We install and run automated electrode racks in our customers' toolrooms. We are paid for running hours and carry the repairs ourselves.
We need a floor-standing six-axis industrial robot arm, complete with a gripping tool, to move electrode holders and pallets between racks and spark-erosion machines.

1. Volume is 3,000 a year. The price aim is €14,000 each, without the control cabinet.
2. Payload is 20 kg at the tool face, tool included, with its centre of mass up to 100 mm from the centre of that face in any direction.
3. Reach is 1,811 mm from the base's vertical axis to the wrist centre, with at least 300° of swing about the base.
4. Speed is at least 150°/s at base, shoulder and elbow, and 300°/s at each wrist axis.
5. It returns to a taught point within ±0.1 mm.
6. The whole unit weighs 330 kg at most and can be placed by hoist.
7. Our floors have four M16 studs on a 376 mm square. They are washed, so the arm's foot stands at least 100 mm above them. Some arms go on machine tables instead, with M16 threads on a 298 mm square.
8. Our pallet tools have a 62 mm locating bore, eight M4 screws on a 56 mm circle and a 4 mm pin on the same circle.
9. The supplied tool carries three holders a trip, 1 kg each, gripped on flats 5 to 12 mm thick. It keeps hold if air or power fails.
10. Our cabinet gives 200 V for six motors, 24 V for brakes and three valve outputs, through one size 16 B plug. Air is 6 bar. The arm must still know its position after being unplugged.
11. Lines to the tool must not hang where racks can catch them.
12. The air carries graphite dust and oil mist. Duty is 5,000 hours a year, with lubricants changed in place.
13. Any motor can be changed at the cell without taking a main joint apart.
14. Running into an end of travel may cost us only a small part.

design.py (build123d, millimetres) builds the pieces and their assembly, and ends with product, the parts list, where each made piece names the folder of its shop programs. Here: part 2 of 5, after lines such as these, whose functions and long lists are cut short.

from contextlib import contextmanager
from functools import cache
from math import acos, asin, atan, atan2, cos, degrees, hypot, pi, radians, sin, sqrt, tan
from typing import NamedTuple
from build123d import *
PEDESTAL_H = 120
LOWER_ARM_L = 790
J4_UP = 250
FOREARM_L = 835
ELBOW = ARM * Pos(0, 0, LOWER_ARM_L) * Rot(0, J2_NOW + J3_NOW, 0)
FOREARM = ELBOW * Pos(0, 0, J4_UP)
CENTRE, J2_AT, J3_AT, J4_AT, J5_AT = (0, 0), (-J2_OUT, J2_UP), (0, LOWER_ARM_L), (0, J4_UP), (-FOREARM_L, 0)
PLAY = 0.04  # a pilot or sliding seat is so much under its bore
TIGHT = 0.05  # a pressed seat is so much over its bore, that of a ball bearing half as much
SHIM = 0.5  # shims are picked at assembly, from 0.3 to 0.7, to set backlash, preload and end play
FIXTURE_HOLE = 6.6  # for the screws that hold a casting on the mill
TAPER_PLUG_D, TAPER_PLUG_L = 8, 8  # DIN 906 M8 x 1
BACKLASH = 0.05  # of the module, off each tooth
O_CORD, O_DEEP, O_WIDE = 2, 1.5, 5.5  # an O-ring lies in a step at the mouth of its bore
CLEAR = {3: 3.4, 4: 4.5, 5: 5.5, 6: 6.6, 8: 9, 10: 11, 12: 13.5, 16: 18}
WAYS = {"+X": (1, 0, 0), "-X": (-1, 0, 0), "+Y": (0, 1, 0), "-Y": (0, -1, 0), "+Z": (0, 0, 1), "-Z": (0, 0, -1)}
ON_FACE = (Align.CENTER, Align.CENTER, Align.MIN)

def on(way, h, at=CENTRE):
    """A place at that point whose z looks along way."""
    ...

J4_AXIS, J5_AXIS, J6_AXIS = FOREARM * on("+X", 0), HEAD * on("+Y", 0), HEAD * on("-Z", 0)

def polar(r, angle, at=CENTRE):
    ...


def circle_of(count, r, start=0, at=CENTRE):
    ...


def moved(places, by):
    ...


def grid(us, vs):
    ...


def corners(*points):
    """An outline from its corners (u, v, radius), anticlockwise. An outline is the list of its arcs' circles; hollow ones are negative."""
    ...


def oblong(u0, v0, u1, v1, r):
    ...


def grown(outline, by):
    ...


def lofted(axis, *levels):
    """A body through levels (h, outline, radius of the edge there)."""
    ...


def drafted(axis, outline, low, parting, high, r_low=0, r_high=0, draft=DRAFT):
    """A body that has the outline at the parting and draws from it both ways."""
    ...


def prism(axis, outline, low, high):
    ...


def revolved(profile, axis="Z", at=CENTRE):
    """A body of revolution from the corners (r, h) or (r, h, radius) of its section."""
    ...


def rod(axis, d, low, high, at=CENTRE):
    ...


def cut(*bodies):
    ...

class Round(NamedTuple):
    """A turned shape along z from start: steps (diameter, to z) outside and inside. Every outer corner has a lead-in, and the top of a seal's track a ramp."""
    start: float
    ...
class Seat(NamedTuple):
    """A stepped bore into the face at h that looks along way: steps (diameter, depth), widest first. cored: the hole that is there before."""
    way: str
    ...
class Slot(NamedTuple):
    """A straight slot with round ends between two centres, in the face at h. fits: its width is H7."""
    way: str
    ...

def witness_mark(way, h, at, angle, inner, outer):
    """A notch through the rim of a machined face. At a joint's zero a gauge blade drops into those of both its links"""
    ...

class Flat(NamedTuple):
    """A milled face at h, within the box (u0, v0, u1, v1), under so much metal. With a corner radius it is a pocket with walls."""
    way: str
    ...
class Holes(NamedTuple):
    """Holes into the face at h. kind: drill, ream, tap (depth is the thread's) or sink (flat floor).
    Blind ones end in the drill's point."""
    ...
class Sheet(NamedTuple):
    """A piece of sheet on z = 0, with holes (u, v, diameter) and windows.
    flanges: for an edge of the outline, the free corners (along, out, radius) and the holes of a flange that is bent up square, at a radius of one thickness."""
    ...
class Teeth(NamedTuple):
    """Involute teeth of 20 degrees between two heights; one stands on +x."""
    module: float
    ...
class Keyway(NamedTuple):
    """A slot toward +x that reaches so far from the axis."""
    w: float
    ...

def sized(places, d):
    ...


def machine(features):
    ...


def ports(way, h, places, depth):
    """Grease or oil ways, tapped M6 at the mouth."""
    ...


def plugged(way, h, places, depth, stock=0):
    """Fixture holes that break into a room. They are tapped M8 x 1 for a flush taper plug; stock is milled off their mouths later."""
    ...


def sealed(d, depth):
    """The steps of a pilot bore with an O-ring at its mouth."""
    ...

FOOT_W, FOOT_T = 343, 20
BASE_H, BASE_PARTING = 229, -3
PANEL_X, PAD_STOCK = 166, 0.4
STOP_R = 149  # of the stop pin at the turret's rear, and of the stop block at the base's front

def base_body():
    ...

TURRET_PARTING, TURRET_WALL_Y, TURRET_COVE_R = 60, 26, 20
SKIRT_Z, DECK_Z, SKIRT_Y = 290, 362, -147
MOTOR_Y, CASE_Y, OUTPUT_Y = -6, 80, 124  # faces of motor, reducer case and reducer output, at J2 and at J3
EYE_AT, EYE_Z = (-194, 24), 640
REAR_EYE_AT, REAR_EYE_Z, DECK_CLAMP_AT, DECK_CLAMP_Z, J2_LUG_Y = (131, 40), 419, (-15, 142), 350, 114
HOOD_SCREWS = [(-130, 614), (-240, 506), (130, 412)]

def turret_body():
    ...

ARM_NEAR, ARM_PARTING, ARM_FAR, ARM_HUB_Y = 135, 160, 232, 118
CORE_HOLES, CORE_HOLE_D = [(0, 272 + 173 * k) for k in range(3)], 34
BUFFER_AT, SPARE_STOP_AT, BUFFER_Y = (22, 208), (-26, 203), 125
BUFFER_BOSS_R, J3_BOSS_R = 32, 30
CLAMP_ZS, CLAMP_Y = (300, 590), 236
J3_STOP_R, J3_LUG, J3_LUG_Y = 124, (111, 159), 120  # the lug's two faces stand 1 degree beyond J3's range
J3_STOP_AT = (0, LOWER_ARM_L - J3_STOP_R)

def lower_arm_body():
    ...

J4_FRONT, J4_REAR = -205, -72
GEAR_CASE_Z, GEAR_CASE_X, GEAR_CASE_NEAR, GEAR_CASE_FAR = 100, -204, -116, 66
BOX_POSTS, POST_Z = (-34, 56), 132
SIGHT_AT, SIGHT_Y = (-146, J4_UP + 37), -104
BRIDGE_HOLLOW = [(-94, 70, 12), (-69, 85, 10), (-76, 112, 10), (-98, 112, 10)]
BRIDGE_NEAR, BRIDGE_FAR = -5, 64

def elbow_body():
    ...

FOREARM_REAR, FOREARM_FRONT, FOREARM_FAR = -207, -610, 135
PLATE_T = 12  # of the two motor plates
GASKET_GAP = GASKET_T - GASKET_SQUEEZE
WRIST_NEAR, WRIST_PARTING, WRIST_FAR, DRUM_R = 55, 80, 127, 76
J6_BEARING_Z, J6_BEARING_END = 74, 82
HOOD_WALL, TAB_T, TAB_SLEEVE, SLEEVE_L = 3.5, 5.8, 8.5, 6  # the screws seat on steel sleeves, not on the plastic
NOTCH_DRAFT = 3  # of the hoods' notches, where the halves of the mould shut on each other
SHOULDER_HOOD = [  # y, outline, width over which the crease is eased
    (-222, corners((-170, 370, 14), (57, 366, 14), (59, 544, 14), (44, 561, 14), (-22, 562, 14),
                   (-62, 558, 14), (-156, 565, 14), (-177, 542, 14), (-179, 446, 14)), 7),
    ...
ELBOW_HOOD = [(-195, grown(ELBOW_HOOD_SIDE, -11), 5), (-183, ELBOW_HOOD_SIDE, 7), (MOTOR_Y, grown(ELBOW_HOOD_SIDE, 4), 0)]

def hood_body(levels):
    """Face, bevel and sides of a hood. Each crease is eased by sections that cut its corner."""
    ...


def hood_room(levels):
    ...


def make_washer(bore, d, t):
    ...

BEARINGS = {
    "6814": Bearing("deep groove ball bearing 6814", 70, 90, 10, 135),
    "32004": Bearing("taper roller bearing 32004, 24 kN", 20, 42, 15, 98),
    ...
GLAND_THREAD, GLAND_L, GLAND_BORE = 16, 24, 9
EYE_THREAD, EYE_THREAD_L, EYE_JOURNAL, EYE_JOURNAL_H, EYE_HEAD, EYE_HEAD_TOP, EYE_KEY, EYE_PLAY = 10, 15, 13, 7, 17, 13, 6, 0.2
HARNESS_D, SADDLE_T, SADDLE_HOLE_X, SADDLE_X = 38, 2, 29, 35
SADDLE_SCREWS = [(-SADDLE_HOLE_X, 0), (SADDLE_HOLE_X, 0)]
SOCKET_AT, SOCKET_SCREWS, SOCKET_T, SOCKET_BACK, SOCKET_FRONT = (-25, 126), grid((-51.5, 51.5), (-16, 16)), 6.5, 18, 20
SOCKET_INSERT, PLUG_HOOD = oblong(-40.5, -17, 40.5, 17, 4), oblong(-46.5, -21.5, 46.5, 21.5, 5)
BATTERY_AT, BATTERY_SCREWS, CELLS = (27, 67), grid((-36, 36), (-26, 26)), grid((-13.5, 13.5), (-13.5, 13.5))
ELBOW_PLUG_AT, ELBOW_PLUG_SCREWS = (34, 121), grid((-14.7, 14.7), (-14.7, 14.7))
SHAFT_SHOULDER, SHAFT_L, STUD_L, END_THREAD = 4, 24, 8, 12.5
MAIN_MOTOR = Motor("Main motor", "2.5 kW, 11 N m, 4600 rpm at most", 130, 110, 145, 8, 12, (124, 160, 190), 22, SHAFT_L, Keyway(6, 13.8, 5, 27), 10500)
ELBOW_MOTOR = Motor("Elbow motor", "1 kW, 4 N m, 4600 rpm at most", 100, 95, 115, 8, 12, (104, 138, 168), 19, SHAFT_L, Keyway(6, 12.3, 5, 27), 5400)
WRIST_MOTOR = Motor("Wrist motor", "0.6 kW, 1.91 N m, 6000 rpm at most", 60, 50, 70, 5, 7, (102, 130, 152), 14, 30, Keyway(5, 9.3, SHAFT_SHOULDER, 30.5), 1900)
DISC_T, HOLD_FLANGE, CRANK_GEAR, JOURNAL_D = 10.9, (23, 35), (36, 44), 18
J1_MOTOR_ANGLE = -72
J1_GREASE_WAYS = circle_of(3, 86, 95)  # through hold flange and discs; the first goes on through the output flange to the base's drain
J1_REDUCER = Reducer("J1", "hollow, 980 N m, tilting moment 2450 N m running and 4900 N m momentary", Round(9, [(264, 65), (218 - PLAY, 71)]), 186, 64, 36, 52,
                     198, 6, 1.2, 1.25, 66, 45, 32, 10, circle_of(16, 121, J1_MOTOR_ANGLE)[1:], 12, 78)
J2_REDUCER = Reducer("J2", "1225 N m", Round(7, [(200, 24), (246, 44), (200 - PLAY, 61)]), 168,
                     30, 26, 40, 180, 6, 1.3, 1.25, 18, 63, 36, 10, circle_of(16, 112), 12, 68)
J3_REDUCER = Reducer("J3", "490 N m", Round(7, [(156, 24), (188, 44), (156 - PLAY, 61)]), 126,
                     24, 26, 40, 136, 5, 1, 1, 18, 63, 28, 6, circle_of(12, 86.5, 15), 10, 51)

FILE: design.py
def make_reducer_crank(r):
    teeth = Teeth(r.module, r.planet, *(r.foot + z for z in CRANK_GEAR))
    with BuildPart() as crank:
        add(rod("Z", teeth.tip_d(), teeth.low, teeth.high))
        cut(teeth.gaps())
        add(rod("Z", JOURNAL_D - PLAY, r.foot - 10.8, teeth.low))
        for k, side in enumerate((1, -1)):
            add(rod("Z", r.cam_d - PLAY, r.disc_z(k) - 0.5 * (k == 0), r.disc_z(k) + DISC_T + 0.5 * k, (side * r.throw, 0)))
    return crank.part


def make_reducer_disc(r, k):
    """The second disc's lobes stand half a turn from the first's."""
    big, small, n, lobes = r.pin_circle / 2, r.pin_d / 2 + 0.1, r.pins, r.pins - 1

    def rim(t):
        lean = atan2(sin(-lobes * t), big / (r.throw * n) - cos(lobes * t))
        return Vector(big * cos(t) - small * cos(t + lean) - r.throw * cos(n * t), big * sin(t) - small * sin(t + lean) - r.throw * sin(n * t)) * (-1) ** k

    with BuildPart() as disc:
        with BuildSketch(Plane.XY.offset(r.disc_z(k))):
            with BuildLine():
                add([Edge.make_three_point_arc(*[rim(2 * pi * (lobe + share) / lobes) for share in shares])
                     for lobe in range(lobes) for shares in ((-0.15, 0, 0.15), (0.15, 0.33, 0.5), (0.5, 0.67, 0.85))])
            make_face()
            Circle(r.bore / 2 + r.throw + 1, mode=Mode.SUBTRACT)
            with Locations(*r.cranks()):
                Circle(r.cam_d / 2, mode=Mode.SUBTRACT)
            with Locations(*r.cranks(60)):
                Circle(r.cam_d / 2 + r.throw + 0.7, mode=Mode.SUBTRACT)
            if r is J1_REDUCER:
                with Locations(*J1_GREASE_WAYS):
                    Circle(4.5, mode=Mode.SUBTRACT)
        extrude(amount=DISC_T)
    return disc.part


# ---------------------------------------------------------------- hypoid sets and bevel pair, lapped in pairs by a gear cutter
# Along a pinion shaft, z counts from the motor's flange. Each pinion has one tooth, wound like a worm's, and meshes in the face of its ring.
# At a friction of 0.08 the wrist's meshes pass 51 % and J4's 65 %, and the rest of a train 95 %: rated, J4 gets 78, J5 61 and J6 43 N m.
# A pinion's thrust is 2.1 kN at J5's rated torque and 6.0 kN at the peak; a 7203 B then has a static safety of 3.7.
HYPOID_RATIO, PINION_D, FLANK_ANGLE, TIP_GAP, FLANK_GAP = 50, 17.6, 20, 0.25, 0.01
NUT_Z, WHEEL_Z, PAIR_Z, WHEEL_BORE, SHAFT_THREAD = 14.5, 20.5, 40, 15, 12
PAIR = BEARINGS["7203"]
PAIR_END = PAIR_Z + 2 * PAIR.w
PAIR_FLOOR, PAIR_SHOULDER = PAIR_END + SHIM, 33
WHEEL_KEYWAY = Keyway(5, 9.8, WHEEL_Z, PAIR_Z)
NEEDLE = (18, 24, 16)  # cup and needles are drawn as one ring
NEEDLE_SEAT, NEEDLE_PLAY = 23.97, 0.03  # an R6 bore, as a drawn cup needs in light alloy; the play on an h5 journal
KEEPER_R = 24.75
SPUR_PINION_ROW, SPUR_WHEEL_ROW = Teeth(1, 28, 20, WRIST_MOTOR.keyway.high), Teeth(1, 37, WHEEL_Z, 30)
SPUR_CENTRES = SPUR_WHEEL_ROW.module * (SPUR_PINION_ROW.count + SPUR_WHEEL_ROW.count) / 2


class Hypoid(NamedTuple):
    """A mesh. The ring turns about z with its teeth up; the pinion lies in z = 0 at y = offset and comes from +x. Offset and lead are negative for a left hand."""
    offset: float
    lead: float
    depth: float
    radii: tuple  # of the ring's teeth
    head: tuple  # x of both ends of the pinion's tooth

    def root_z(self):
        return -PINION_D / 2 - TIP_GAP

    def half_tooth(self, r):
        """Half the thickness of the pinion's tooth at that radius."""
        return abs(self.lead) / 4 + ((PINION_D - self.depth) / 2 - r) * tan(radians(FLANK_ANGLE))

    def flank(self, r, z, side):
        """The angle on the ring up to which one side of the pinion's tooth sweeps, as both turn."""
        chord = sqrt(max(PINION_D ** 2 / 4 - z * z, 0))

        def angle(across):
            y = self.offset + across
            along = self.head[0] - sqrt(r * r - y * y) - side * self.half_tooth(hypot(across, z)) - side * FLANK_GAP
            return degrees(asin(y / r)) - (360 * along / self.lead - degrees(atan2(-across, -z)) - 180) / HYPOID_RATIO

        return (max if side * self.lead > 0 else min)(angle(chord * k / 40) for k in range(-40, 41))

    def ring_teeth(self):
        inner, outer = self.radii
        radii, hand, sections = [inner + (outer - inner) * k / 4 for k in range(5)], self.lead / abs(self.lead), []
        for high in (-TIP_GAP, TIP_GAP + self.depth / 2, TIP_GAP + self.depth):
            z = self.root_z() + high
            front, back = ([Vector(*polar(r, self.flank(r, z, side) + turn), z) for r in radii] for side, turn in ((hand, 0), (-hand, 360 / HYPOID_RATIO)))
            sections.append(Wire([Edge.make_spline(front, parameters=radii), Edge.make_line(front[-1], back[-1]),
                                  Edge.make_spline(back[::-1], parameters=radii), Edge.make_line(back[0], front[0])]))
        return [Solid.make_loft([Rot(0, 0, 360 * k / HYPOID_RATIO) * section for section in sections]) for k in range(HYPOID_RATIO)]

    def pinion_gaps(self):
        """The turns of the groove between the pinion's flanks."""
        pitch, radii = abs(self.lead), (PINION_D / 2 - self.depth - TIP_GAP, PINION_D / 2 + 0.3)
        section = [(r, 0, side * (pitch / 2 - self.half_tooth(r))) for side in (-1, 1) for r in radii[::-side]]
        turn = Solid.sweep(Face(Wire.make_polygon(section)), Edge.make_helix(pitch, pitch, PINION_D / 2, lefthand=self.lead < 0), is_frenet=True)
        shaft = Plane((self.head[0], self.offset, 0), x_dir=(0, 0, -1), z_dir=(-1, 0, 0)).location
        return [shaft * Pos(0, 0, k * pitch) * turn for k in range(int((self.head[0] - self.head[1]) / pitch) + 2)]


class Train(NamedTuple):
    """A wrist motor, its spur pair and its hypoid set, in the frame of the casting that holds them."""
    name: str
    frame: Location
    way: str  # from the motor toward the pinion
    h: float  # of the motor's flange
    shaft_at: tuple
    motor_angle: float
    needle_end: float
    hypoid: Hypoid
    centre: tuple  # the point of the ring's axis that is nearest to the pinion's
    facing: str  # the way that the ring's teeth point

    def back(self):
        return {"+": "-", "-": "+"}[self.way[0]] + self.way[1]

    def level(self, z):
        return self.h + (z if self.way[0] == "+" else -z)

    def shaft(self):
        return self.frame * on(self.way, self.h, self.shaft_at)

    def mesh(self, place):
        """The frame of the mesh, as seen from a piece at that place."""
        return place.inverse() * self.frame * Plane(self.centre, x_dir=WAYS[self.back()], z_dir=WAYS[self.facing]).location

    def head(self):
        return [self.mesh(self.shaft()).position.Z - x for x in self.hypoid.head]

    def motor_at(self):
        return polar(SPUR_CENTRES, self.motor_angle, self.shaft_at)

    def keeper_screws(self):
        return circle_of(4, KEEPER_R, 45, self.shaft_at)

    def bores(self):
        """The needle cup passes freely down a wider hole, whose cone leads it into a seat of its own length."""
        mouth = self.needle_end - NEEDLE[2] - 1
        return [Seat(self.back(), self.level(PAIR_Z), self.shaft_at, [(PAIR.od, PAIR_FLOOR - PAIR_Z), (PAIR_SHOULDER, PAIR_FLOOR - PAIR_Z + 1.5)]),
                Holes(self.back(), self.level(PAIR_FLOOR), [self.shaft_at], NEEDLE[1] + 1, mouth - PAIR_FLOOR),
                Holes(self.back(), self.level(mouth), [self.shaft_at], NEEDLE_SEAT, self.needle_end - mouth, "ream"),
                Holes(self.back(), self.level(self.needle_end), [self.shaft_at], 19, 30),
                Holes(self.back(), self.level(PAIR_Z), self.keeper_screws(), 4, 13, "tap")]


J4_HYPOID, WRIST_HYPOID = Hypoid(42, 6, 2.6, (60, 80), (74, 42)), Hypoid(-25, -3.5, 2, (43, 56), (56, 31))
J4_PINION_X, J5_PINION_Y, J6_PINION_Y = -145, 102, 105  # the wrist's two pinions lie between their rings, each clear of the other's
J4_TRAIN = Train("J4", ELBOW, "+Z", GEAR_CASE_Z - GASKET_GAP - PLATE_T, (J4_PINION_X, -J4_HYPOID.offset), -90, 83,
                 J4_HYPOID, (J4_PINION_X, 0, J4_UP), "-X")
J5_TRAIN = Train("J5", FOREARM, "-X", FOREARM_FRONT, (J5_PINION_Y, -WRIST_HYPOID.offset), 160, 163, WRIST_HYPOID, (-FOREARM_L, J5_PINION_Y, 0), "+Y")
J6_TRAIN = Train("J6", FOREARM, "-X", FOREARM_FRONT, (J6_PINION_Y, WRIST_HYPOID.offset), -170, 163, WRIST_HYPOID, (-FOREARM_L, J6_PINION_Y, 0), "-Y")


def make_hypoid_pinion(train):
    """The journal runs on at its full size up to the tooth. A shoulder stands 1 behind the needle bearing, so that its cup cannot walk out."""
    with BuildPart() as shaft:
        add(Round(NUT_Z - 1, [(SHAFT_THREAD, WHEEL_Z + 1), (WHEEL_BORE - PLAY, PAIR_Z + 0.5), (PAIR.bore + 0.01, PAIR_END),
                              (22, train.needle_end - NEEDLE[2] - 1), (NEEDLE[0], train.needle_end + 0.5), (PINION_D, train.head()[1])], lead=0.2).body())
        cut(make_wheel_key())
        for gap in train.hypoid.pinion_gaps():
            cut(train.mesh(train.shaft()) * gap)
    return shaft.part


def make_wheel_key():
    with BuildPart() as key:  # DIN 6885 B 5 x 5 x 14
        with Locations((WHEEL_KEYWAY.reach - 2.8, 0, WHEEL_Z + 3)):
            Box(WHEEL_KEYWAY.w, WHEEL_KEYWAY.w - PLAY, 14, align=ON_FACE)
    return key.part


def ring_teeth(train, place):
    return [train.mesh(place) * tooth for tooth in train.hypoid.ring_teeth()]


J4_BEARING_XS = (-190, -96)
J4_HUB = (-134, J4_BEARING_XS[1] - SHIM)
J4_KEY = Keyway(12, 38.5, -130, -102)
RING_LAND = 0.5  # beside a ring's teeth


def make_j4_hypoid_ring():
    face, (front, rear), (inner, outer) = J4_PINION_X - J4_HYPOID.root_z(), J4_HUB, J4_HYPOID.radii
    with BuildPart() as ring:
        add(revolved([(35.02, front), (45, front), (47, -128), (58, -128), (inner - RING_LAND, face), (outer + RING_LAND, face),
                      (outer + RING_LAND, -122), (48, -118), (45, rear - 6), (40, rear - 6), (40, rear), (35.02, rear)]))
        cut(Keyway(J4_KEY.w, J4_KEY.reach + 0.3, front, rear).body())
        add(ring_teeth(J4_TRAIN, J4_AXIS))
    return ring.part


J5_BEARING_Y, HUB_Y, HUB_END, J5_RING_SEAT = 61, 47, 70.8, 80
J5_BEARING_END = J5_BEARING_Y + BEARINGS["7013"].w
J5_RING_SCREWS = circle_of(8, 29.25)
# The J6 stem is one piece with its bevel wheel. It runs in a taper roller bearing on each side of its ring: one in the J5 hub, one in the wrist cover.
BEVEL_SEAT, STEM_BEARING_YS = 39, (50, 98)
J6_HUB_Y, STEM_TIP = STEM_BEARING_YS[0] + BEARINGS["32005"].w + SHIM, STEM_BEARING_YS[1] + BEARINGS["32004"].w
SPLINE, SPLINE_CORE, SPLINE_TIGHT = Keyway(5, 12.5, J6_HUB_Y, STEM_BEARING_YS[1]), 21, 0.02  # ISO 14, 6 x 21 x 25, pressed together on the flanks
SPLINE_TURNS = [Rot(0, 0, angle) for angle in range(0, 360, 60)]


def make_j5_hypoid_ring():
    """Its back rises outward, clear of the retainer's screw heads on the thinnest shim."""
    face, inner, outer = J5_PINION_Y + WRIST_HYPOID.root_z(), WRIST_HYPOID.radii[0] - RING_LAND, WRIST_HYPOID.radii[1] + RING_LAND
    with BuildPart() as ring:
        add(revolved([(22, HUB_END + SHIM), (34.98, HUB_END + SHIM), (34.98, J5_BEARING_END + SHIM), (40, J5_BEARING_END + SHIM),
                      (40, 81), (outer, 84), (outer, face), (inner, face), (inner, 87), (34.5, 85), (34.5, J5_RING_SEAT), (22, J5_RING_SEAT)]))
        cut(*[rod("Z", CLEAR[5], HUB_END, J5_RING_SEAT, at) for at in J5_RING_SCREWS])
        add(ring_teeth(J5_TRAIN, J5_AXIS))
    return ring.part


def make_j6_hypoid_ring():
    """It is dished round the boss of the wrist cover."""
    face, inner, outer = J6_PINION_Y - WRIST_HYPOID.root_z(), WRIST_HYPOID.radii[0] - RING_LAND, WRIST_HYPOID.radii[1] + RING_LAND
    bore, back = SPLINE_CORE / 2, WRIST_FAR - 5
    with BuildPart() as ring:
        add(revolved([(bore, SPLINE.low), (16.5, SPLINE.low), (16.5, 87, 2), (33.5, 87, 3), (33.5, face + 0.5), (inner, face + 0.5), (inner, face), (outer, face),
                      (outer, back), (28, back), (28, SPLINE.high - 2), (14.5, SPLINE.high - 2), (14.5, SPLINE.high), (bore, SPLINE.high)]))
        cut(*[turn * SPLINE.body() for turn in SPLINE_TURNS])
        add(ring_teeth(J6_TRAIN, STEM))
    return ring.part


BEVEL_MODULE, BEVEL_TEETH, BEVEL_FACE = 2, (56, 40), 10
STEM = J5_AXIS * Rot(0, 0, 180 / BEVEL_TEETH[0])
TOOL_BORE, NECK_SEAL, NECK_SEAL_Z = 50, (55, 63, 5), 41  # the seal runs on the bevel ring's neck and keeps the oil out of the tool passage
FLANGE_SCREWS = circle_of(12, 34.5, 15)


def bevel_teeth(count, mate):
    """Tip at toe and heel (r, z), and the gaps, of a bevel gear whose apex is the origin."""
    cone, length, m = atan(count / mate), BEVEL_MODULE * hypot(count, mate) / 2, BEVEL_MODULE
    back_r, toe = length * tan(cone), 1 - BEVEL_FACE / length

    def flank(h, side):
        roll = acos(min(back_r * cos(radians(20)) / (back_r + h), 1))
        half = ((pi / 2 + BACKLASH) * m / (2 * back_r) - tan(radians(20)) + radians(20) + tan(roll) - roll) / cos(cone)
        return Vector(*polar(length * sin(cone) + h * cos(cone), 180 / count + side * degrees(half)), length * cos(cone) - h * sin(cone))

    heights = [-1.25 * m, -0.5 * m, 0.3 * m, 1.2 * m]
    section = [flank(h, -1) for h in heights] + [flank(h, 1) for h in heights[::-1]]
    gap = Solid.make_loft([Wire.make_polygon([p * share for p in section]) for share in (toe - 0.04, 1.12)], ruled=True)
    heel = (length * sin(cone) + m * cos(cone), length * cos(cone) - m * sin(cone))
    return (heel[0] * toe, heel[1] * toe), heel, [Rot(0, 0, 360 * k / count) * gap for k in range(count)]


def make_bevel_wheel():
    toe, heel, gaps = bevel_teeth(*BEVEL_TEETH)
    with BuildPart() as gear:
        add(revolved([(0, BEVEL_SEAT), (44.4, BEVEL_SEAT), toe, heel, (heel[0], HUB_Y - 1), (0, HUB_Y - 1)]))
        add(Round(BEVEL_SEAT + 1, [(31, STEM_BEARING_YS[0] - SHIM), (BEARINGS["32005"].bore + TIGHT / 2, J6_HUB_Y - 1),
                                   (SPLINE_CORE, SPLINE.high - 1), (BEARINGS["32004"].bore + TIGHT / 2, STEM_TIP - 1)], lead=0.3).body())
        add([turn * Keyway(SPLINE.w + SPLINE_TIGHT, SPLINE.reach - 0.3, J6_HUB_Y - 2, SPLINE.high - 2).body() for turn in SPLINE_TURNS])
        cut(rod("Z", 8, STEM_TIP - 19, STEM_TIP), *gaps)
    return gear.part


def make_bevel_ring():
    toe, heel, gaps = bevel_teeth(*BEVEL_TEETH[::-1])
    with BuildPart() as gear:
        add(Round(NECK_SEAL_Z + 0.4, [(NECK_SEAL[0], 52)], [(TOOL_BORE, 52)]).body())
        add(revolved([(TOOL_BORE / 2, 50), (31.2, 50), toe, heel, (heel[0], 66), (42.5, 67), (42.5, J6_BEARING_Z),
                      (27.98, J6_BEARING_Z), (27.98, J6_BEARING_Z + 3), (TOOL_BORE / 2, J6_BEARING_Z + 3)]))
        cut(*gaps, *[rod("Z", 3, J6_BEARING_Z - 8, J6_BEARING_Z, at) for at in FLANGE_SCREWS])
    return gear.part


# ---------------------------------------------------------------- air grippers
GRIPPER_L, JAW_TOP, JAW_X, JAW_STROKE = 28, 31, 14, 3
GRIPPER_SCREWS, GRIPPER_SEAT, JAW_SCREWS = [(-19, -12), (19, 12)], 12, [(0.5, 0), (6.5, 0)]


def make_gripper_body():
    with BuildPart() as body:
        add(prism("Z", oblong(-28, -18, 28, 18, 3), 0, GRIPPER_L))
        for x in (-JAW_X, JAW_X):
            with Locations((x, 0, GRIPPER_L - 9)):
                Box(18 + 2 * JAW_STROKE, 14, 4, align=ON_FACE, mode=Mode.SUBTRACT)
                Box(18 + 2 * JAW_STROKE, 10, 9, align=ON_FACE, mode=Mode.SUBTRACT)
        with Locations(*[(*at, GRIPPER_L) for at in GRIPPER_SCREWS]):
            CounterBoreHole(CLEAR[4] / 2, 4, GRIPPER_L - GRIPPER_SEAT)
    return body.part


def make_gripper_jaw():
    with BuildPart() as jaw:
        with Locations((0, 0, GRIPPER_L - 8.95)):
            Box(18, 13.9, 3.9, align=ON_FACE)
            Box(18, 9.9, JAW_TOP - GRIPPER_L + 8.95, align=ON_FACE)
        cut(*[rod("Z", 3, JAW_TOP - 7, JAW_TOP, at) for at in JAW_SCREWS])
    return jaw.part


# ---------------------------------------------------------------- pedestal and base
FOOT_BOLTS, ANCHORS = grid((-149, 149), (-149, 149)), grid((-188, 188), (-188, 188))
FLOOR_PLATE = Sheet(15, oblong(-215, -215, 215, 215, 15), [(0, 0, 220), *sized(ANCHORS, CLEAR[16])])
TOP_PLATE = Sheet(20, oblong(-176, -176, 176, 176, 20), [(0, 0, 220)])
TOP_FACE, FOOT_DOWELS = TOP_PLATE.t - 1, grid((75,), (-158, 158))
TOP_SEAT = [(-178, -178, 178, -100), (-178, 100, 178, 178), (-178, -178, -100, 178), (100, -178, 178, 178)]  # all that the foot stands on is faced after welding
TOP_PLATE_CUTS = [*[Flat("+Z", TOP_FACE, strip, TOP_PLATE.t - TOP_FACE) for strip in TOP_SEAT], Holes("+Z", TOP_FACE, FOOT_DOWELS, 12, 14, "ream")]
TOP_THREADS = Holes("+Z", TOP_PLATE.t, FOOT_BOLTS, 16, TOP_PLATE.t + 4, "tap")
TOP_FIXTURE = Holes("+Z", TOP_PLATE.t, circle_of(4, 122, 45), FIXTURE_HOLE, TOP_PLATE.t + 1)
FLOOR_FIXTURE = Holes("+Z", FLOOR_PLATE.t, TOP_FIXTURE.places, FIXTURE_HOLE, FLOOR_PLATE.t + 1)  # inside the column
COLUMN_W, COLUMN_WALL, COLUMN_R, COLUMN_H = 250, 8, 16, PEDESTAL_H - FLOOR_PLATE.t - TOP_FACE


def finished(blank, cuts=()):
    with BuildPart() as piece:
        add(blank.body())
        machine(cuts)
    return piece.part


def casting(body, rooms, cuts):
    with BuildPart() as piece:
        add(body)
        for room in rooms:
            cut(room)
        machine(cuts)
    return piece.part


def make_floor_plate():
    return finished(FLOOR_PLATE, [FLOOR_FIXTURE])


def make_top_plate():
    return finished(TOP_PLATE, [TOP_FIXTURE, TOP_THREADS, *TOP_PLATE_CUTS])


def make_column():
    with BuildPart() as column:
        with BuildSketch():
            RectangleRounded(COLUMN_W, COLUMN_W, COLUMN_R)
            RectangleRounded(COLUMN_W - 2 * COLUMN_WALL, COLUMN_W - 2 * COLUMN_WALL, COLUMN_R - COLUMN_WALL, mode=Mode.SUBTRACT)
        extrude(amount=COLUMN_H)
    return column.part


J1_OUTPUT_Z, BASE_BOLT_Z, TUBE_SEAT_Z = 225, 201, 215
TUBE_D, TUBE_SCREWS = 58, circle_of(4, 38, 45)
J1_DRAIN_AT, J1_DRAIN_Y, J1_DRAIN_O_RING = (J1_GREASE_WAYS[0][0], 209), 141, 7
# Hard stops: a stepped pin under a rubber sleeve. Its thick shank slides into a bored socket and one screw down its middle holds it, so the iron
# has no stress from the fit. Full motor torque leaves the nose elastic (J1: 320 MPa); in a crash the nose bends first, and the pin is unscrewed and renewed.
# The turret's pin meets the dog of the stop block at 170.7 degrees
STOP_PIN_D, STOP_SHANK_D, STOP_PROUD, STOP_SOCKET, STOP_SLEEVE_D = 20, 30, 29, 45, 28
STOP_SCREW_L, STOP_SCREW_Z, STOP_SINK_D = 80, 22, 11


def stepped_pin(shank, nose, proud):
    return Round(-STOP_SOCKET, [(shank - PLAY, 0), (nose, proud)], [(CLEAR[6], STOP_SCREW_Z), (STOP_SINK_D, proud)])


def stop_socket(way, h, at, shank):
    """The bore for a pin's shank, and the thread in its floor."""
    floor = h - STOP_SOCKET * (1 if way[0] == "+" else -1)
    return Seat(way, h, at, [(shank, STOP_SOCKET)]), Holes(way, floor, [at], 6, STOP_SCREW_L - STOP_SCREW_Z - STOP_SOCKET + 2, "tap")


STOP_PIN = stepped_pin(STOP_SHANK_D, STOP_PIN_D, STOP_PROUD)
# Foot and dog of the stop block are one piece. Two dowels take the blow, and two screws hold it down
STOP_BLOCK_W, STOP_BLOCK_L, STOP_FOOT_T, STOP_DOG_W, STOP_DOG_H, STOP_DOG_ROOT = 30, 80, 18, 20, SKIRT_Z - BASE_H - 2, 6.5
STOP_BLOCK_SCREWS, STOP_DOWELS, STOP_DOWEL = grid((0,), (-27, 27)), grid((0,), (-9, 9)), (10, 24)
STOP_BLOCK_CUTS = [*[Flat("+X", -STOP_BLOCK_W / 2 - 0.5, (y, STOP_FOOT_T, y + STOP_BLOCK_L / 2, STOP_DOG_H + 8), STOP_BLOCK_W + 0.5, STOP_DOG_ROOT)
                     for y in (STOP_DOG_W / 2, -(STOP_DOG_W + STOP_BLOCK_L) / 2)],
                   Holes("-Z", 0, STOP_BLOCK_SCREWS, CLEAR[12], STOP_FOOT_T + 1), Holes("-Z", 0, STOP_DOWELS, STOP_DOWEL[0], STOP_DOWEL[1] / 2 + 1, "ream")]
BASE_STOP_AT, TURRET_STOP_AT = (-STOP_R, 0), (STOP_R, 0)
PANEL_SCREWS = grid((-77, 77), (40, 168))
EARTH_AT = (96, 32)
FOOT_SPOTS = Holes("+Z", FOOT_T + 2, FOOT_BOLTS, 34, 2, "sink")
BASE_CUTS = [
    Flat("-Z", 0, (-184, -175, 175, 175), 3),
    Holes("-Z", 0, FOOT_DOWELS, 12, FOOT_T + 3, "ream"),
    Holes("-Z", 0, FOOT_BOLTS, CLEAR[16], FOOT_T + 4),
    Holes("-Z", BASE_BOLT_Z - 2, [*J1_REDUCER.output_bolts(), EARTH_AT], 22, 2, "sink"),
    Holes("-Z", BASE_BOLT_Z, [EARTH_AT], 6, 11, "tap"),
    Flat("+Z", BASE_H, (-180, -136, 136, 136), 3),
    Seat("+Z", BASE_H, CENTRE, [(J1_REDUCER.carrier_d, BASE_H - J1_OUTPUT_Z)], 50),
    Seat("+Z", J1_OUTPUT_Z, CENTRE, [(92 + 2 * O_CORD, O_DEEP), (90, J1_OUTPUT_Z - TUBE_SEAT_Z)], 50),
    Seat("+Z", TUBE_SEAT_Z, CENTRE, sealed(TUBE_D, 17), 50),
    Holes("+Z", J1_OUTPUT_Z, J1_REDUCER.output_bolts(), CLEAR[12], 27),
    Holes("+Z", TUBE_SEAT_Z, TUBE_SCREWS, 4, 9, "tap"),
    Holes("+Z", J1_OUTPUT_Z, J1_GREASE_WAYS[:1], J1_DRAIN_O_RING + 2 * O_CORD, O_DEEP, "sink"),
    Holes("+Z", J1_OUTPUT_Z - O_DEEP, J1_GREASE_WAYS[:1], 6, 17),
    Flat("+Z", 200, (-34, J1_DRAIN_Y, 20, 175), 20, 8.5),  # its wall seats the drain plug
    Holes("+Z", BASE_H, moved(STOP_BLOCK_SCREWS, BASE_STOP_AT), 12, 26, "tap"),
    Holes("+Z", BASE_H, moved(STOP_DOWELS, BASE_STOP_AT), STOP_DOWEL[0], STOP_DOWEL[1] / 2, "ream"),
    witness_mark("+Z", BASE_H, CENTRE, 90, 126, 136),
    FOOT_SPOTS]
PAD_FACE, PAD_HOLES = Flat("+X", PANEL_X, (-95, 24, 95, 185), 1), Holes("+X", PANEL_X, PANEL_SCREWS, 6, 11, "tap")
J1_DRAIN = ports("+Y", J1_DRAIN_Y, [J1_DRAIN_AT], 56)

DECK_PLUGS, FOOT_FIXTURE = circle_of(4, 112, 45), grid((-110, 110), (-158, 158))
BASE_FIXTURE = [*plugged("+Z", BASE_H + 3, DECK_PLUGS, 42, 3), Holes("+Z", FOOT_T + 2, FOOT_FIXTURE, FIXTURE_HOLE, 26)]


@cache
def base_rooms():
    with BuildPart() as room:
        add(revolved([(0, BASE_PARTING), (154, BASE_PARTING), (134, BASE_BOLT_Z - 2, 14), (25, BASE_BOLT_Z - 2), (24, BASE_H + 3), (0, BASE_H + 3)]))
        add(drafted("Z", oblong(20, -111, 151, 111, 28), BASE_PARTING, BASE_PARTING, 192, r_high=8, draft=2.5))
        add(drafted("X", oblong(-69, 34, 69, 173, 6), 130, 130, 175))
    return [room.part]


def make_base():
    return casting(base_body(), base_rooms(), [*BASE_FIXTURE, *BASE_CUTS, PAD_FACE, PAD_HOLES, *J1_DRAIN])


AIR_INLET_AT = (-42, 62)
# Behind the panel a bar carries the clamp that takes the harness's twist off the socket
BAR_T, BAR_W, BAR_L, BAR_CLAMP_Z, BAR_SCREWS = 15, 80, 80, 12, [(-32, 0), (32, 0)]
BAR_AT = (SOCKET_AT[0], SOCKET_AT[1] + (HARNESS_D + BAR_T) / 2)
BAR_CUTS = [Holes("+Z", BAR_L, BAR_SCREWS, 5, 10, "tap"), Holes("-Y", -BAR_T / 2, moved(SADDLE_SCREWS, (0, BAR_CLAMP_Z)), 6, BAR_T + 2, "tap")]
PANEL = Sheet(4, oblong(-86, 26, 86, 177, 6), [*sized(PANEL_SCREWS, CLEAR[6]), *sized(moved(BAR_SCREWS, BAR_AT), CLEAR[5]),
                                               (*AIR_INLET_AT, GLAND_THREAD + 0.5)],
              [moved(grown(SOCKET_INSERT, 0.5), SOCKET_AT), moved(oblong(-29.5, -29.5, 29.5, 29.5, 10), BATTERY_AT)])
PANEL_CUTS = [Holes("+Z", PANEL.t, moved(SOCKET_SCREWS, SOCKET_AT) + moved(BATTERY_SCREWS, BATTERY_AT), 4, PANEL.t + 2, "tap")]
CABLE_TUBE = Round(TUBE_SEAT_Z - 8, [(TUBE_D - PLAY, TUBE_SEAT_Z), (88, TUBE_SEAT_Z + 4), (TUBE_D, DECK_Z - 1)], [(50, DECK_Z - 1)], 1, TUBE_D)
CABLE_TUBE_CUTS = [Holes("-Z", TUBE_SEAT_Z, TUBE_SCREWS, CLEAR[4], 5)]


def make_connector_panel():
    return finished(PANEL, PANEL_CUTS)


def make_clamp_bar():
    with BuildPart() as bar:
        Box(BAR_W, BAR_T, BAR_L, align=ON_FACE)
        machine(BAR_CUTS)
    return bar.part


def make_cable_tube():
    return finished(CABLE_TUBE, CABLE_TUBE_CUTS)


def make_stop_pin():
    return finished(STOP_PIN)


def make_stop_block():
    with BuildPart() as block:
        Box(STOP_BLOCK_W, STOP_BLOCK_L, STOP_DOG_H, align=ON_FACE)
        machine(STOP_BLOCK_CUTS)
    return block.part


def make_stop_sleeve():
    return make_washer(STOP_PIN_D - 0.4, STOP_SLEEVE_D, STOP_PROUD - 1)


# ---------------------------------------------------------------- spur gears
class Gear(NamedTuple):
    blank: Round
    rows: list
    keyway: Keyway = None
    cuts: list = []

    def body(self):
        with BuildPart() as gear:
            add(self.blank.body())
            cut(*[row.gaps() for row in self.rows])
            if self.keyway:
                cut(self.keyway.body())
            machine(self.cuts)
        return gear.part


def motor_gear(motor, outside, row):
    """A sleeve over shaft and draw nut. Its blind keyway ends in a cross hole, into which the slotting tool runs out."""
    relief = Holes("+X", outside[0][0] / 2, [(0, motor.keyway.high)], motor.keyway.w + 1, 9)
    return Gear(Round(5, outside, [(motor.shaft, NUT_TOP), (CLEAR[5], row.high)]), [row], motor.keyway, [relief])


DRAW_NUT_FLATS, DRAW_NUT_L = 14, 18
NUT_TOP = SHAFT_L + DRAW_NUT_L
DRAW_NUT_CUTS = [Holes("-Z", 0, [CENTRE], 8, STUD_L + 1, "tap"), Holes("+Z", DRAW_NUT_L, [CENTRE], 5, 10, "tap")]
CENTRE_BEARING_ZS = (286, 332)
SUN_ROW, WHEEL_ROW, J1_PINION_ROW = Teeth(J1_REDUCER.module, J1_REDUCER.sun, 297, 306), Teeth(J1_REDUCER.module,
        136, 318, 329), Teeth(J1_REDUCER.module, 36, 32, NUT_TOP + 4)
J1_MOTOR_AT = polar(WHEEL_ROW.module * (WHEEL_ROW.count + J1_PINION_ROW.count) / 2, J1_MOTOR_ANGLE)
# The wheel is a piece of its own, pressed and keyed on, so that the hob runs clear through the sun's teeth.
WHEEL_SEAT, CENTRE_END = 74, CENTRE_BEARING_ZS[1] + BEARINGS["6814"].w
CENTRE_KEYWAY = Keyway(5, WHEEL_SEAT / 2 + 2.3, WHEEL_ROW.low, WHEEL_ROW.high)
CENTRE_KEY_SEAT = Slot("+X", WHEEL_SEAT / 2 + 2, (0, WHEEL_ROW.low + 3.5), (0, WHEEL_ROW.high - 2.5), CENTRE_KEYWAY.w, 5)
CENTRE_GEAR = Gear(Round(CENTRE_BEARING_ZS[0], [(70 + TIGHT / 2, CENTRE_BEARING_ZS[0] + 10), (76, SUN_ROW.low), (SUN_ROW.tip_d(), SUN_ROW.high),
                                                (79, WHEEL_ROW.low), (WHEEL_SEAT + TIGHT, CENTRE_BEARING_ZS[1]), (70 + TIGHT / 2, CENTRE_END)],
                         [(61, CENTRE_END)]), [SUN_ROW], cuts=[CENTRE_KEY_SEAT])
CENTRE_WHEEL = Gear(Round(WHEEL_ROW.low, [(WHEEL_ROW.tip_d(), WHEEL_ROW.high)], [(WHEEL_SEAT, WHEEL_ROW.high)]), [WHEEL_ROW], CENTRE_KEYWAY)
J1_PINION = motor_gear(MAIN_MOTOR, [(35, J1_PINION_ROW.low), (J1_PINION_ROW.tip_d(), J1_PINION_ROW.high)], J1_PINION_ROW)


def input_gear(motor, reducer):
    """The sleeve steps down to a neck, clear of a hob of 50 that runs out of the sun's teeth."""
    row = Teeth(reducer.module, reducer.sun, 59, 69)
    neck = int(row.module * (row.count - 2.5))
    return motor_gear(motor, [(motor.shaft + 13, 33), (motor.shaft + 5, NUT_TOP + 3), (neck, row.low), (row.tip_d(), row.high)], row)


J2_INPUT_GEAR, J3_INPUT_GEAR = input_gear(MAIN_MOTOR, J2_REDUCER), input_gear(ELBOW_MOTOR, J3_REDUCER)
# The end screw clamps the pinion against the shaft's shoulder, with a grip of 6.5 N m against the motor's peak of 5.7. So its keyway has
# the free fit of DIN 6885, D10, and slides over any key without adding backlash
FREE_KEY_FIT = 0.06
PINION_KEYWAY = WRIST_MOTOR.keyway._replace(w=WRIST_MOTOR.keyway.w + FREE_KEY_FIT)
SPUR_PINION = Gear(Round(SHAFT_SHOULDER, [(23, SPUR_PINION_ROW.low), (SPUR_PINION_ROW.tip_d(), SPUR_PINION_ROW.high)],
                         [(WRIST_MOTOR.shaft, SPUR_PINION_ROW.high)], 0.3), [SPUR_PINION_ROW], PINION_KEYWAY)
SPUR_WHEEL = Gear(Round(WHEEL_Z, [(SPUR_WHEEL_ROW.tip_d(), SPUR_WHEEL_ROW.high), (25, PAIR_Z)], [(WHEEL_BORE, PAIR_Z)], 0.3), [SPUR_WHEEL_ROW], WHEEL_KEYWAY)


def make_centre_gear():
    return finished(CENTRE_GEAR)


def make_centre_wheel():
    return finished(CENTRE_WHEEL)


def make_centre_key():
    with BuildPart() as key:  # DIN 6885 A 5 x 5 x 10
        add(CENTRE_KEY_SEAT._replace(w=CENTRE_KEYWAY.w - PLAY).bodies())
    return key.part


def make_j1_pinion():
    return finished(J1_PINION)


def make_j2_input_gear():
    return finished(J2_INPUT_GEAR)


def make_j3_input_gear():
    return finished(J3_INPUT_GEAR)


def make_spur_pinion():
    return finished(SPUR_PINION)


def make_spur_wheel():
    return finished(SPUR_WHEEL)


def hexagon_bar(flats, length, cuts):
    with BuildPart() as bar:
        with BuildSketch():
            RegularPolygon(flats / 2, 6, major_radius=False)
        extrude(amount=length)
        machine(cuts)
    return bar.part


def make_draw_nut():
    return hexagon_bar(DRAW_NUT_FLATS, DRAW_NUT_L, DRAW_NUT_CUTS)


# ---------------------------------------------------------------- turret
def motor_seat(motor, way, h, at, cored=0, more=(), thread=16):
    return [Seat(way, h, at, [*sealed(motor.pilot, 4), *more], cored), Holes(way, h, motor.bolts(at), motor.bolt, thread, "tap")]


def reducer_seat(reducer, way, h, at, cored):
    depth = reducer.case.outside[-1][1] - reducer.face_z() + 1
    return [Seat(way, h, at, sealed(reducer.pilot_d(), depth), cored), Holes(way, h, moved(reducer.case_bolts, at), reducer.case_bolt, 18, "tap")]


J1_INLET = (84, 14)  # the grease passes gears and reducer and leaves at the base's drain
J2_PORTS, J3_PORTS = moved([(0, -80), (80, 0)], J2_AT), [(0, -62), (28, 60)]  # inlet, outlet
GEAR_ROOM_Z, TUBE_SEAL, TUBE_SEAL_Z = 331, (TUBE_D, 72, 8), 353
DECK_CLAMP_SCREWS = moved(SADDLE_SCREWS, DECK_CLAMP_AT)
# A bracket holds the whole harness where it rises from the cable tube, before any cable branches off
RISER_T, RISER_X, RISER_CLAMP_Z, RISER_SCREWS = 5, HARNESS_D / 2, DECK_Z + 25, grid((46,), (-20, 20))
RISER_BRACKET = Sheet(RISER_T, [(RISER_X + 2 * RISER_T, SADDLE_X, 0), (RISER_X + 2 * RISER_T, -SADDLE_X, 0), (52, 6 - SADDLE_X, 6), (52, SADDLE_X - 6, 6)],
                      sized(RISER_SCREWS, CLEAR[6]), [], {0: ([(0, 27, 4), (2 * SADDLE_X, 27, 4)], [])})
RISER_CUTS = [Holes("-X", RISER_X, moved(SADDLE_SCREWS, (0, RISER_CLAMP_Z - DECK_Z)), 6, RISER_T + 2, "tap")]
EYES = [(EYE_AT, EYE_Z), (REAR_EYE_AT, REAR_EYE_Z)]
EYE_SPOT = 38  # the spot face lets the ring turn all round
SKIRT_HOLES, WALL_THREAD_AT = [(-53, 313), (18, 313), (66, 313)], (-184, 365)  # threads for the user's equipment
SKIRT_SPOTS, SKIRT_THREADS = Holes("-Y", SKIRT_Y - 2, SKIRT_HOLES, 20, 2, "sink"), Holes("-Y", SKIRT_Y, SKIRT_HOLES, 10, 10, "tap")
WALL_THREAD = Holes("-Y", TURRET_WALL_Y, [WALL_THREAD_AT], 8, 14, "tap")
TURRET_CUTS = [
    Flat("-Z", SKIRT_Z, (-165, -152, 186, 165), 9),
    *reducer_seat(J1_REDUCER, "-Z", SKIRT_Z, CENTRE, 204),
    Seat("-Z", GEAR_ROOM_Z, CENTRE, [(BEARINGS["6814"].od, 11.3), (82, 12.5), (TUBE_SEAL[1], TUBE_SEAL_Z - GEAR_ROOM_Z), (62, 41)], 50),  # 0.3 of end float
    *stop_socket("-Z", SKIRT_Z, TURRET_STOP_AT, STOP_SHANK_D),
    witness_mark("-Z", SKIRT_Z, CENTRE, 90, 150, 162),
    Flat("+Z", DECK_Z, (-110, -175, 110, -34), 7),
    *motor_seat(MAIN_MOTOR, "+Z", DECK_Z, J1_MOTOR_AT, more=[(53, 56)]),
    Holes("+Z", DECK_Z + 8, [J1_INLET], 18, 8, "sink"),
    *ports("+Z", DECK_Z, [J1_INLET], 33),
    Flat("+Z", DECK_Z, (10, -46, 62, 38), 9, 8.5),
    Flat("+Z", DECK_CLAMP_Z, (-64, 99, 24, 166), 8, 8.5),
    Holes("+Z", DECK_Z, RISER_SCREWS, 6, 13, "tap"),
    Holes("+Z", DECK_CLAMP_Z, DECK_CLAMP_SCREWS, 6, 12, "tap"),
    *[Holes("+Z", z + 8, [at], EYE_SPOT, 8, "sink") for at, z in EYES],
    *[Holes("+Z", z, [at], EYE_THREAD, 20, "tap") for at, z in EYES],
    Seat("+Y", CASE_Y, J2_AT, [(254, 0)], 180, 3),
    *reducer_seat(J2_REDUCER, "+Y", CASE_Y, J2_AT, 188),
    witness_mark("+Y", CASE_Y, J2_AT, 90, 120, 127),
    Seat("-Y", MOTOR_Y, J2_AT, [(214, 0)], 50, 3),
    *motor_seat(MAIN_MOTOR, "-Y", MOTOR_Y, J2_AT, 56),
    *ports("-Y", MOTOR_Y, J2_PORTS, 32),
    Holes("-Y", MOTOR_Y - 3, HOOD_SCREWS[2:], 50, 3, "sink"),
    Holes("-Y", MOTOR_Y, HOOD_SCREWS, 6, 12, "tap"),
    WALL_THREAD, SKIRT_SPOTS, SKIRT_THREADS]
TURRET_FIXTURE = Holes("-Z", SKIRT_Z - 9, [(-140, -45), (135, -68), (-70, 132), (70, 132)], FIXTURE_HOLE, 58)


@cache
def turret_rooms():
    return [revolved([(0, 280), (104, 280), (103, 310, 4), (93, 311), (92, GEAR_ROOM_Z + 4, 3), (64, GEAR_ROOM_Z + 4), (58, GEAR_ROOM_Z),
                      (26, GEAR_ROOM_Z), (25, 372), (0, 372)]),
            revolved([(0, MOTOR_Y - 3), (28, MOTOR_Y - 3), (29, 20), (93, 20, 10), (95, CASE_Y + 3), (0, CASE_Y + 3)], "Y", J2_AT)]


def make_turret():
    return casting(turret_body(), turret_rooms(), [TURRET_FIXTURE, *TURRET_CUTS])


def make_riser_bracket():
    return finished(RISER_BRACKET, RISER_CUTS)


class Hood(NamedTuple):
    """A moulded shell with tabs (screw, root on the rim) and a notch that is open toward the rim."""
    levels: list
    tabs: list
    notch: list
    notch_y: float

    def outside(self):
        with BuildPart() as skin:
            add(hood_body(self.levels))
            for screw, root in self.tabs:
                add(drafted("Y", [(*screw, 9), (*root, 14)], MOTOR_Y - TAB_T, MOTOR_Y, MOTOR_Y))
                cut(rod("Y", TAB_SLEEVE + 0.3, MOTOR_Y - TAB_T, MOTOR_Y, screw))
        return skin.part

    def rooms(self):
        return [hood_room(self.levels), drafted("Y", self.notch, self.notch_y, MOTOR_Y, MOTOR_Y, draft=NOTCH_DRAFT)]

    def body(self):
        return casting(self.outside(), self.rooms(), [])


SHOULDER_SHELL = Hood(SHOULDER_HOOD, list(zip(HOOD_SCREWS, [(-130, 597), (-222, 506), (110, 412)])), oblong(-123, 327, 110, 381, 11), -174)
ELBOW_HOOD_SCREWS = [(87, -22), (87, 22), (-72, -30)]
ELBOW_SHELL = Hood(ELBOW_HOOD, list(zip(ELBOW_HOOD_SCREWS, [(72, -22), (72, 22), (-54, -30)])), oblong(-77, -81, -40, -47, 7), -108)


def make_shoulder_hood():
    return finished(SHOULDER_SHELL)


def make_elbow_hood():
    return finished(ELBOW_SHELL)


# ---------------------------------------------------------------- lower arm
ARM_BOLT_Y, HUB_O_RING = 148, 80
CLAMP_SCREWS = grid((-SADDLE_HOLE_X, SADDLE_HOLE_X), CLAMP_ZS)
# J2's buffer is a rubber cap on a stepped pin like those of J1 and J3: 330 MPa at full motor torque
BUFFER_D, BUFFER_L, BUFFER_PIN_D, BUFFER_SHANK_D, BUFFER_PROUD = 56, 40, 22, 32, 36
BUFFER_PIN = stepped_pin(BUFFER_SHANK_D, BUFFER_PIN_D, BUFFER_PROUD)
ARM_SOCKETS, ARM_SOCKET_THREADS = zip(stop_socket("-Y", BUFFER_Y, BUFFER_AT, BUFFER_SHANK_D), stop_socket("-Y", BUFFER_Y, J3_STOP_AT, STOP_SHANK_D))
ARM_BOLT_SEATS = [Seat("+Y", ARM_BOLT_Y + 2, at, [(2 * r.output_r + 22, 2)], 2 * r.output_r - 24) for r, at in ((J2_REDUCER, CENTRE), (J3_REDUCER, J3_AT))]
LOWER_ARM_CUTS = [
    *[feature for r, at, d in ((J2_REDUCER, CENTRE, 238), (J3_REDUCER, J3_AT, 178)) for feature in (
        Seat("-Y", ARM_HUB_Y - 2, at, [(d, 2)], 70, 1.5),
        Seat("-Y", ARM_HUB_Y, at, [(r.carrier_d, OUTPUT_Y - ARM_HUB_Y), (HUB_O_RING + 2 * O_CORD, OUTPUT_Y - ARM_HUB_Y + O_DEEP)], 70))],
    *ARM_BOLT_SEATS,
    Flat("-Y", BUFFER_Y, (-48, 168, 56, 250), 2),
    Seat("-Y", BUFFER_Y - 2, J3_STOP_AT, [(2 * J3_BOSS_R + 2, 2)]),
    *ARM_SOCKETS,
    witness_mark("-Y", ARM_HUB_Y, CENTRE, 90, 108, 119), witness_mark("-Y", ARM_HUB_Y, J3_AT, 0, 78, 89),
    *[Flat("+Y", CLAMP_Y, (-44, z - 16, 44, z + 16), 2) for z in CLAMP_ZS]]
SPARE_STOP_THREAD = Holes("-Y", BUFFER_Y, [SPARE_STOP_AT], 12, 21, "tap")
LOWER_ARM_HOLES = [
    *[Holes("-Y", OUTPUT_Y, r.output_bolts(at), CLEAR[r.output_bolt], 28) for r, at in ((J2_REDUCER, CENTRE), (J3_REDUCER, J3_AT))],
    *ARM_SOCKET_THREADS,
    SPARE_STOP_THREAD,
    Holes("+Y", CLAMP_Y, CLAMP_SCREWS, 6, 14, "tap")]
# The drains open on a face that stays as cast, so their plugs seal in the thread
ARM_DRAINS = Holes("+Y", ARM_BOLT_Y - 6, grid((-25, 25), (0, LOWER_ARM_L)), TAPER_PLUG_D, 14, "tap", 1)


@cache
def lower_arm_rooms():
    def inside(low, wide, waist, high, top):
        """The core's outline. Its upper end follows the J3 hub, between two horns."""
        sides = corners((-wide, low, 14), (wide, low, 14), (waist, 262, 200), (waist - 1, 580, 200),
                        (top, high, 0), (-top, high, 0), (1 - waist, 580, 200), (-waist, 262, 200))
        return [*sides[:4], (top - 10, high, 10), (*J3_AT, -97), (10 - top, high, 10), *sides[6:]]

    with BuildPart() as core:
        near, far = inside(128, 92, 61, 706, 78), inside(140, 72, 58, 700, 70)
        add(lofted("Y", (ARM_NEAR + 7, grown(near, -4), 0), (ARM_NEAR + 11, near, 0), (182, near, 0), (ARM_FAR - 11, far, 0), (ARM_FAR - 7, grown(far, -4), 0)))
        add([rod("Y", CORE_HOLE_D, ARM_NEAR - 1, ARM_NEAR + 9, at) for at in CORE_HOLES])
        # Bosses round the stop pins' sockets: that of J2 runs across to the far wall, that of J3 leans on the hub's wall
        cut(revolved([(0, ARM_NEAR), (BUFFER_BOSS_R + 1, ARM_NEAR), (15, ARM_FAR), (0, ARM_FAR)], "Y", BUFFER_AT),
            drafted("Y", sized([J3_STOP_AT, (0, 700)], J3_BOSS_R - 1), ARM_NEAR, ARM_NEAR, 177, 0, 6, 7),
            revolved([(0, 170), (11, 170), (9, 194, 3), (0, 194)], "Y", J3_STOP_AT))
    return [core.part, *[revolved([(0, ARM_DRAINS.h), (dish - 8, ARM_DRAINS.h), (dish, ARM_BOLT_Y + 2),
                                   (r, ARM_BOLT_Y + 2, 10), (r + 4, ARM_FAR + 2), (0, ARM_FAR + 2)], "Y", at)
                         for at, dish, r in ((CENTRE, 57, 112), (J3_AT, 40, 84))]]


def make_lower_arm():
    return casting(lower_arm_body(), lower_arm_rooms(), [ARM_DRAINS, *LOWER_ARM_CUTS, *LOWER_ARM_HOLES])


def make_buffer_pin():
    return finished(BUFFER_PIN)


def make_stop_buffer():
    with BuildPart() as buffer:
        add(revolved([(0, 0), (BUFFER_D / 2, 0), (BUFFER_D / 2, BUFFER_L, 6), (0, BUFFER_L)]))
        cut(rod("Z", BUFFER_PIN_D - 0.5, 0, BUFFER_PROUD))
    return buffer.part


# ---------------------------------------------------------------- elbow
# The cover carries the rear J4 bearing. Two dowels place it, and its pilot only seats the O-ring.
# Eight M6 of class 8.8 at 10 N m grip with 10 kN, against 5.3 kN at J3's peak torque
J4_COVER_PILOT, J4_COVER_BOLT_R = 172, 96
J4_COVER_SCREWS, J4_COVER_DOWELS = circle_of(8, J4_COVER_BOLT_R, 22.5), circle_of(2, J4_COVER_BOLT_R)
J4_FRONT_SEAL, J4_REAR_SEAL = (100, 120, 12), (80, 100, 10)
J4_FILLER_AT, J4_FILLER_Z = (-110, 0), J4_UP + 113
J4_POCKET, POCKET_R, J4_DOWELS = (-168, -91, -122, -19), 5.5, [(-179, -60), (-111, -60)]
J4_PLATE_SCREWS = [(-178, -28), (-113, -28), (-166, -109.5), (-124, -109.5)]
POST_SCREWS = [(x, 8) for x in BOX_POSTS]
J4_DRAIN_AT, J4_DRAIN_Y = (-156, 113), GEAR_CASE_NEAR + 1.5
ELBOW_CLAMP_AT = (-160, 114)
# The cable way takes the wrist socket's rear shell, and passes a motor plug beside the other three cables: diameter, length
CABLE_WAY, CABLE_WAY_CORED = (32, 185), 25
ELBOW_CUTS = [
    Seat("+Y", CASE_Y, CENTRE, [(196, 0)], 140, 2),
    *reducer_seat(J3_REDUCER, "+Y", CASE_Y, CENTRE, 148),
    Holes("+Y", GEAR_CASE_FAR, moved(SADDLE_SCREWS, ELBOW_CLAMP_AT), 6, 12, "tap"),
    witness_mark("+Y", CASE_Y, CENTRE, 0, 90, 98),
    Seat("-Y", MOTOR_Y, CENTRE, [(200, 0)], 44, 2),
    *motor_seat(ELBOW_MOTOR, "-Y", MOTOR_Y, CENTRE, 48),
    *ports("-Y", MOTOR_Y, J3_PORTS, 27),
    Holes("-Y", MOTOR_Y, ELBOW_HOOD_SCREWS, 6, 12, "tap"),
    Holes("-Y", SIGHT_Y - 3, [SIGHT_AT], 26, 3, "sink"),
    Holes("-Y", SIGHT_Y, [SIGHT_AT], 14.5, 36),
    Holes("-Y", SIGHT_Y, [SIGHT_AT], 16, 11, "tap", 1.5),
    Holes("-Y", GEAR_CASE_NEAR, [J4_DRAIN_AT], 16, J4_DRAIN_Y - GEAR_CASE_NEAR, "sink"),
    *ports("-Y", J4_DRAIN_Y, [J4_DRAIN_AT], 33),
    Flat("+X", J4_REAR, (-110, 142, 110, 370), 6),
    Seat("+X", J4_REAR, J4_AT, sealed(J4_COVER_PILOT, 11), 164),
    Holes("+X", J4_REAR, moved(J4_COVER_SCREWS, J4_AT), 6, 15, "tap"),
    Holes("+X", J4_REAR, moved(J4_COVER_DOWELS, J4_AT), 6, 9, "ream"),
    Flat("-X", J4_FRONT, (-84, 166, 84, 342), 6),
    Seat("-X", J4_FRONT, J4_AT, [(J4_FRONT_SEAL[1], J4_FRONT_SEAL[2]), (BEARINGS["71914"].od, J4_BEARING_XS[0] + BEARINGS["71914"].w - J4_FRONT)], 86),
    witness_mark("-X", J4_FRONT, J4_AT, 90, 78, 90),
    Flat("-X", GEAR_CASE_X, (-90, 90, 70, 150), 4),
    Holes("-X", GEAR_CASE_X, [ELBOW_PLUG_AT], *CABLE_WAY, "sink"),
    Holes("-X", GEAR_CASE_X, moved(ELBOW_PLUG_SCREWS, ELBOW_PLUG_AT), 3, 9, "tap"),
    Flat("-Z", GEAR_CASE_Z, (-218, -150, -100, -8), 7, 32),
    Flat("-Z", J4_TRAIN.level(PAIR_Z), J4_POCKET, J4_TRAIN.level(PAIR_Z) - GEAR_CASE_Z, POCKET_R),
    *J4_TRAIN.bores(),
    Holes("-Z", GEAR_CASE_Z, J4_PLATE_SCREWS, 5, 12, "tap"),
    Holes("-Z", GEAR_CASE_Z, J4_DOWELS, 6, 9, "ream"),
    *[Flat("+Z", POST_Z, (x - 15, -7, x + 15, 23), 3) for x in BOX_POSTS],
    Holes("+Z", POST_Z, POST_SCREWS, 8, 16, "tap"),
    Holes("+Z", J4_FILLER_Z + 3, [J4_FILLER_AT], 16, 3, "sink"),
    *ports("+Z", J4_FILLER_Z, [J4_FILLER_AT], 33)]
ELBOW_FIXTURE = [Holes("+Y", J3_LUG_Y, [polar(J3_STOP_R, 142)], 10, J3_LUG_Y - BRIDGE_FAR),
                 Holes("-Y", BRIDGE_NEAR, [polar(J3_STOP_R, 142), *grid(BOX_POSTS, (105,))], FIXTURE_HOLE, 70)]


@cache
def elbow_rooms():
    with BuildPart() as j4_room:
        add(revolved([(0, J4_FRONT - 8), (44, J4_FRONT - 8), (44, -166), (66, -166, 6), (82.5, -156, 6), (84, J4_REAR + 8), (0, J4_REAR + 8)], "X", J4_AT))
        add(rod("Z", 17, GEAR_CASE_Z, 210, J4_TRAIN.shaft_at))
        add(prism("Z", grown(oblong(*J4_POCKET, POCKET_R), -2), GEAR_CASE_Z - 10, J4_TRAIN.level(PAIR_Z) - 2))
    j3_room = revolved([(0, MOTOR_Y - 2), (24, MOTOR_Y - 2), (25, 17), (74.5, 17, 6), (75.5, CASE_Y + 2), (0, CASE_Y + 2)], "Y")
    with BuildPart() as cable_room:
        add(rod("X", CABLE_WAY_CORED, GEAR_CASE_X - 4, GEAR_CASE_X + CABLE_WAY[1], ELBOW_PLUG_AT))
        add(drafted("Y", oblong(-180, 107, -130, 154, 10), 2, 2, 46, 0, 5))  # chamber behind the wrist socket, ahead of the bridge
        add(drafted("Y", BRIDGE_HOLLOW, 25, 34, 43, 5, 5))
    return [j4_room.part, j3_room, cable_room.part]


def make_elbow_casing():
    return casting(elbow_body(), elbow_rooms(), [*ELBOW_FIXTURE, *ELBOW_CUTS])


# Pieces on the J4 axis have their z along the elbow's x
SPINDLE_FACE, SPINDLE_END, SPINDLE_BORE, NUT_THREAD, NUT_PITCH = -211, -66, 52, 68, 1.5
RING_NUT_X = J4_BEARING_XS[1] + BEARINGS["71914"].w
# Nine screws at a pitch of 36 degrees, but for the two on each side of the forearm's partition
SPINDLE_SCREW_R = 42
SPINDLE_SCREWS, SPINDLE_DOWEL = [polar(SPINDLE_SCREW_R, angle) for angle in (18, *range(72, 289, 36), -18)], polar(SPINDLE_SCREW_R, 0)
RELIEF_D, RELIEF_W, RELIEF_END = 65.5, 3.2, RING_NUT_X + 7  # an O-ring in the thread's relief seals in the nut's plain bore
NUT_PILOT_END = RELIEF_END - RELIEF_W  # the nut carries a seal's track, so the bearing's seat centres it and not the thread
SPINDLE = Round(SPINDLE_FACE, [(J4_FRONT_SEAL[0] - PLAY, J4_BEARING_XS[0] - 2), (80, J4_BEARING_XS[0]), (70, NUT_PILOT_END),
                               (RELIEF_D, RELIEF_END), (NUT_THREAD, SPINDLE_END)], [(SPINDLE_BORE, SPINDLE_END)], 1, J4_FRONT_SEAL[0] - PLAY)
KEY_FLOOR = J4_KEY.reach - 8
SPINDLE_CUTS = [Holes("-Z", SPINDLE_FACE, SPINDLE_SCREWS, 6, 12, "tap"),
                Flat("+X", KEY_FLOOR, (-J4_KEY.w / 2, J4_KEY.low, J4_KEY.w / 2, J4_KEY.high), 5, J4_KEY.w / 2 - 0.1),
                Holes("-Z", SPINDLE_FACE, [SPINDLE_DOWEL], 6, 9, "ream")]
